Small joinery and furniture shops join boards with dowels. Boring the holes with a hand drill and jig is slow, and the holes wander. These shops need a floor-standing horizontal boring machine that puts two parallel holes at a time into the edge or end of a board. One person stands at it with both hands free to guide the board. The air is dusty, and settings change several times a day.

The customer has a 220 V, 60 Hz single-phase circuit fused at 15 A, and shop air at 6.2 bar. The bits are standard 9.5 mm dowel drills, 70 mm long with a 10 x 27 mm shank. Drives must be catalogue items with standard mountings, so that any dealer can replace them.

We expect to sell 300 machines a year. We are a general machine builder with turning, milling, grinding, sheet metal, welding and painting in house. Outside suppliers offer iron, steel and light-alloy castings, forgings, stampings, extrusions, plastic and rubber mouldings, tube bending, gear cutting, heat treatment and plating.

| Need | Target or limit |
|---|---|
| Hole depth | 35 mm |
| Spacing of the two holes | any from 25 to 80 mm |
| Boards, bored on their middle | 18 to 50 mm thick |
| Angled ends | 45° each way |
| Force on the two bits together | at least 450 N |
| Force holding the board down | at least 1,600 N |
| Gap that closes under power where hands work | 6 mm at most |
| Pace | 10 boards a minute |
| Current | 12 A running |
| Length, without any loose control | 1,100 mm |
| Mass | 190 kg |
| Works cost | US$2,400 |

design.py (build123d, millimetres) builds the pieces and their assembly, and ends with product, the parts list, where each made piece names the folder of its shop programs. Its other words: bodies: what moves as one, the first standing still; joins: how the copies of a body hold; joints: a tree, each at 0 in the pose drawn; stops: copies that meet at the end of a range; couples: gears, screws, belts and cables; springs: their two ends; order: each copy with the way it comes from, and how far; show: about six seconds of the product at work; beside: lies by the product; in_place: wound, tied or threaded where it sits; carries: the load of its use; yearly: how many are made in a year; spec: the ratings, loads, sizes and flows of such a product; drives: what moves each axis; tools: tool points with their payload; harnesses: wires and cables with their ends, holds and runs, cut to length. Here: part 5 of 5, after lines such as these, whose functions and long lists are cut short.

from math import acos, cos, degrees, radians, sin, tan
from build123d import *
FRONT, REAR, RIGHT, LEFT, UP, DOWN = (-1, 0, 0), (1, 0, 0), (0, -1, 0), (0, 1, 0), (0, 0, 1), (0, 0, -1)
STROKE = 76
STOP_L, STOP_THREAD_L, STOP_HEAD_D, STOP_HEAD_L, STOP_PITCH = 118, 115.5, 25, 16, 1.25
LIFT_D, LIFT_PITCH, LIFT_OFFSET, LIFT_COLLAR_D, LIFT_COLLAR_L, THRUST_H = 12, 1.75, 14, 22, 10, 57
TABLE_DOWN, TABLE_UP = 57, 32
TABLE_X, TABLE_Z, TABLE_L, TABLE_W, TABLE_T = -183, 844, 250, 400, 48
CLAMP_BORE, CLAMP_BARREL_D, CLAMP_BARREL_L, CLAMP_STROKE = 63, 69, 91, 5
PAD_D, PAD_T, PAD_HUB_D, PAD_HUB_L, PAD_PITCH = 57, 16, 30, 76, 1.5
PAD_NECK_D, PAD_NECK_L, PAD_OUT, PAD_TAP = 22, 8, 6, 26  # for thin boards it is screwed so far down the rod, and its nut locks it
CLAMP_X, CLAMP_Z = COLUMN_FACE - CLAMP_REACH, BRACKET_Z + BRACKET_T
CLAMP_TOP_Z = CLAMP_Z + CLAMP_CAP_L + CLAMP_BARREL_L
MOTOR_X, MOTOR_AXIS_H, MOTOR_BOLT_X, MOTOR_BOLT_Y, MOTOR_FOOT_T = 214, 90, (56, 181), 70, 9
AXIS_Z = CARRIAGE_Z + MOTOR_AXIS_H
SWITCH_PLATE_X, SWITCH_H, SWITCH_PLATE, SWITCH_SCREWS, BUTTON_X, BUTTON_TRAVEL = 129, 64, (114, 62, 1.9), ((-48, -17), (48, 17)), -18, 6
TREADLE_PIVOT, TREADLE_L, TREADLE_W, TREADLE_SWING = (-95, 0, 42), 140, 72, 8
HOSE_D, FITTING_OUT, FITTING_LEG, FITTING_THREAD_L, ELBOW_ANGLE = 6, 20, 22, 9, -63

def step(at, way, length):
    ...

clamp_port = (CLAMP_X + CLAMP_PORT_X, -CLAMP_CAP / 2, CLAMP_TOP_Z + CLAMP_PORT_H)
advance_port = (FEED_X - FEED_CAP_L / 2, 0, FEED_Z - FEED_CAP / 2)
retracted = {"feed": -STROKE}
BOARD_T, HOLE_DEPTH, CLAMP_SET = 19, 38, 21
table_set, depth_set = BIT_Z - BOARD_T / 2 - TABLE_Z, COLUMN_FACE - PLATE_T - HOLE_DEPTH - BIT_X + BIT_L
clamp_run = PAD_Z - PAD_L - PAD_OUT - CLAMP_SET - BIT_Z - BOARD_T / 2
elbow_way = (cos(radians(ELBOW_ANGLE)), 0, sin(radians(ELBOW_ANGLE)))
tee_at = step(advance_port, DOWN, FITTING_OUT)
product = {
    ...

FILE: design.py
    "show": [
        {"move": {**retracted, "miter lock": 180}, "seconds": 0.6},
        {"move": {"height knob": -5400, "gauge": 40, "miter": 30, "depth": 360 * depth_set / STOP_PITCH}, "seconds": 0.8},
        {"move": {"height knob": 360 * table_set / LIFT_PITCH, "miter": 0, "clamp height": -CLAMP_SET, "pad height": 360 * PAD_OUT / PAD_PITCH}, "seconds": 0.9},
        {"move": {"miter lock": 0, "switch": BUTTON_TRAVEL}, "seconds": 0.3},
        {"move": {"pedal": TREADLE_SWING, "clamp": clamp_run, "spindle": 900}, "seconds": 0.6, "steady": True},
        {"move": {"feed": -depth_set, "spindle": 3300}, "seconds": 1.6, "steady": True},
        {"move": {"pedal": 0, **retracted, "spindle": 5700}, "seconds": 1.6, "steady": True},
        {"move": {"clamp": 0, "spindle": 6480}, "seconds": 0.5, "steady": True},
    ],
    "carries": [{"on": ["Table-1"], "newtons": 300}],
    "spec": {
        "size": [946, None, 1207], "grams": 163000,
        "volts": 220, "watts": 1500,
        "mates": [["Carriage-1", "IEC 90L base"], ["Motor housing-1", "IEC 90L feet"], ["Cylinder flange-1", "ISO mounting 40"], ["Feed cylinder-1", "ISO cylinder 40"],
                  ["Clamp bracket-1", "ISO mounting 63", (CLAMP_X, 0, CLAMP_Z), UP], ["Input shaft-1", "shaft seat 6004"], ["Head neck-1", "housing seat 6004"], ["Switch plate-1", "22 hole"],
                  ["Motor housing-1", "IEC 90 B14 motor", (MOTOR_X, 0, AXIS_Z), FRONT], ["Spindle nose-1", "IEC 90 B14 input", (MOTOR_X, 0, AXIS_Z), REAR],
                  ["Drive spindle-1", "keyed hub 24"], ["Feed piston-1", "rod thread M12x1.25"],
                  ["Feed cylinder-1", "G1/4 port", advance_port, DOWN], ["Clamp end cap-1", "G3/8 port", clamp_port, RIGHT]],
        "flows": [
            {"of": "air", "bar": 6.2, "in": step(tee_at, DOWN, FITTING_LEG - 2), "out": step(tee_at, RIGHT, FITTING_LEG - 2), "bore": 3.5},
            {"of": "air", "bar": 6.2, "in": step(step(clamp_port, RIGHT, FITTING_OUT), elbow_way, FITTING_LEG - 2), "out": (CLAMP_X, 0, CLAMP_TOP_Z + 5), "bore": 3.5},
        ],
        "work": [
            {"drive": "feed", "by": "fluid", "out": "feed", "travel": STROKE, "newtons": 600, "rated": 780},  # at the carriage; its bushes and bellows leave the bits about 550
            {"drive": "clamp", "by": "fluid", "out": "clamp", "travel": CLAMP_STROKE, "newtons": 1800, "rated": 1850},
            {"drive": "height knob", "by": "hand", "out": "table", "travel": TABLE_DOWN + TABLE_UP, "newtons": 100},
        ],
        "loads": [
            {"on": "Table-1", "newtons": 1930, "way": DOWN, "at": (CLAMP_X, 0, TABLE_Z)},
            {"on": "Clamp bracket-1", "newtons": 1930, "way": UP, "at": (CLAMP_X, 0, CLAMP_Z)},
            {"joint": "spindle", "newton_metres": 4.1},
        ],
    },
}
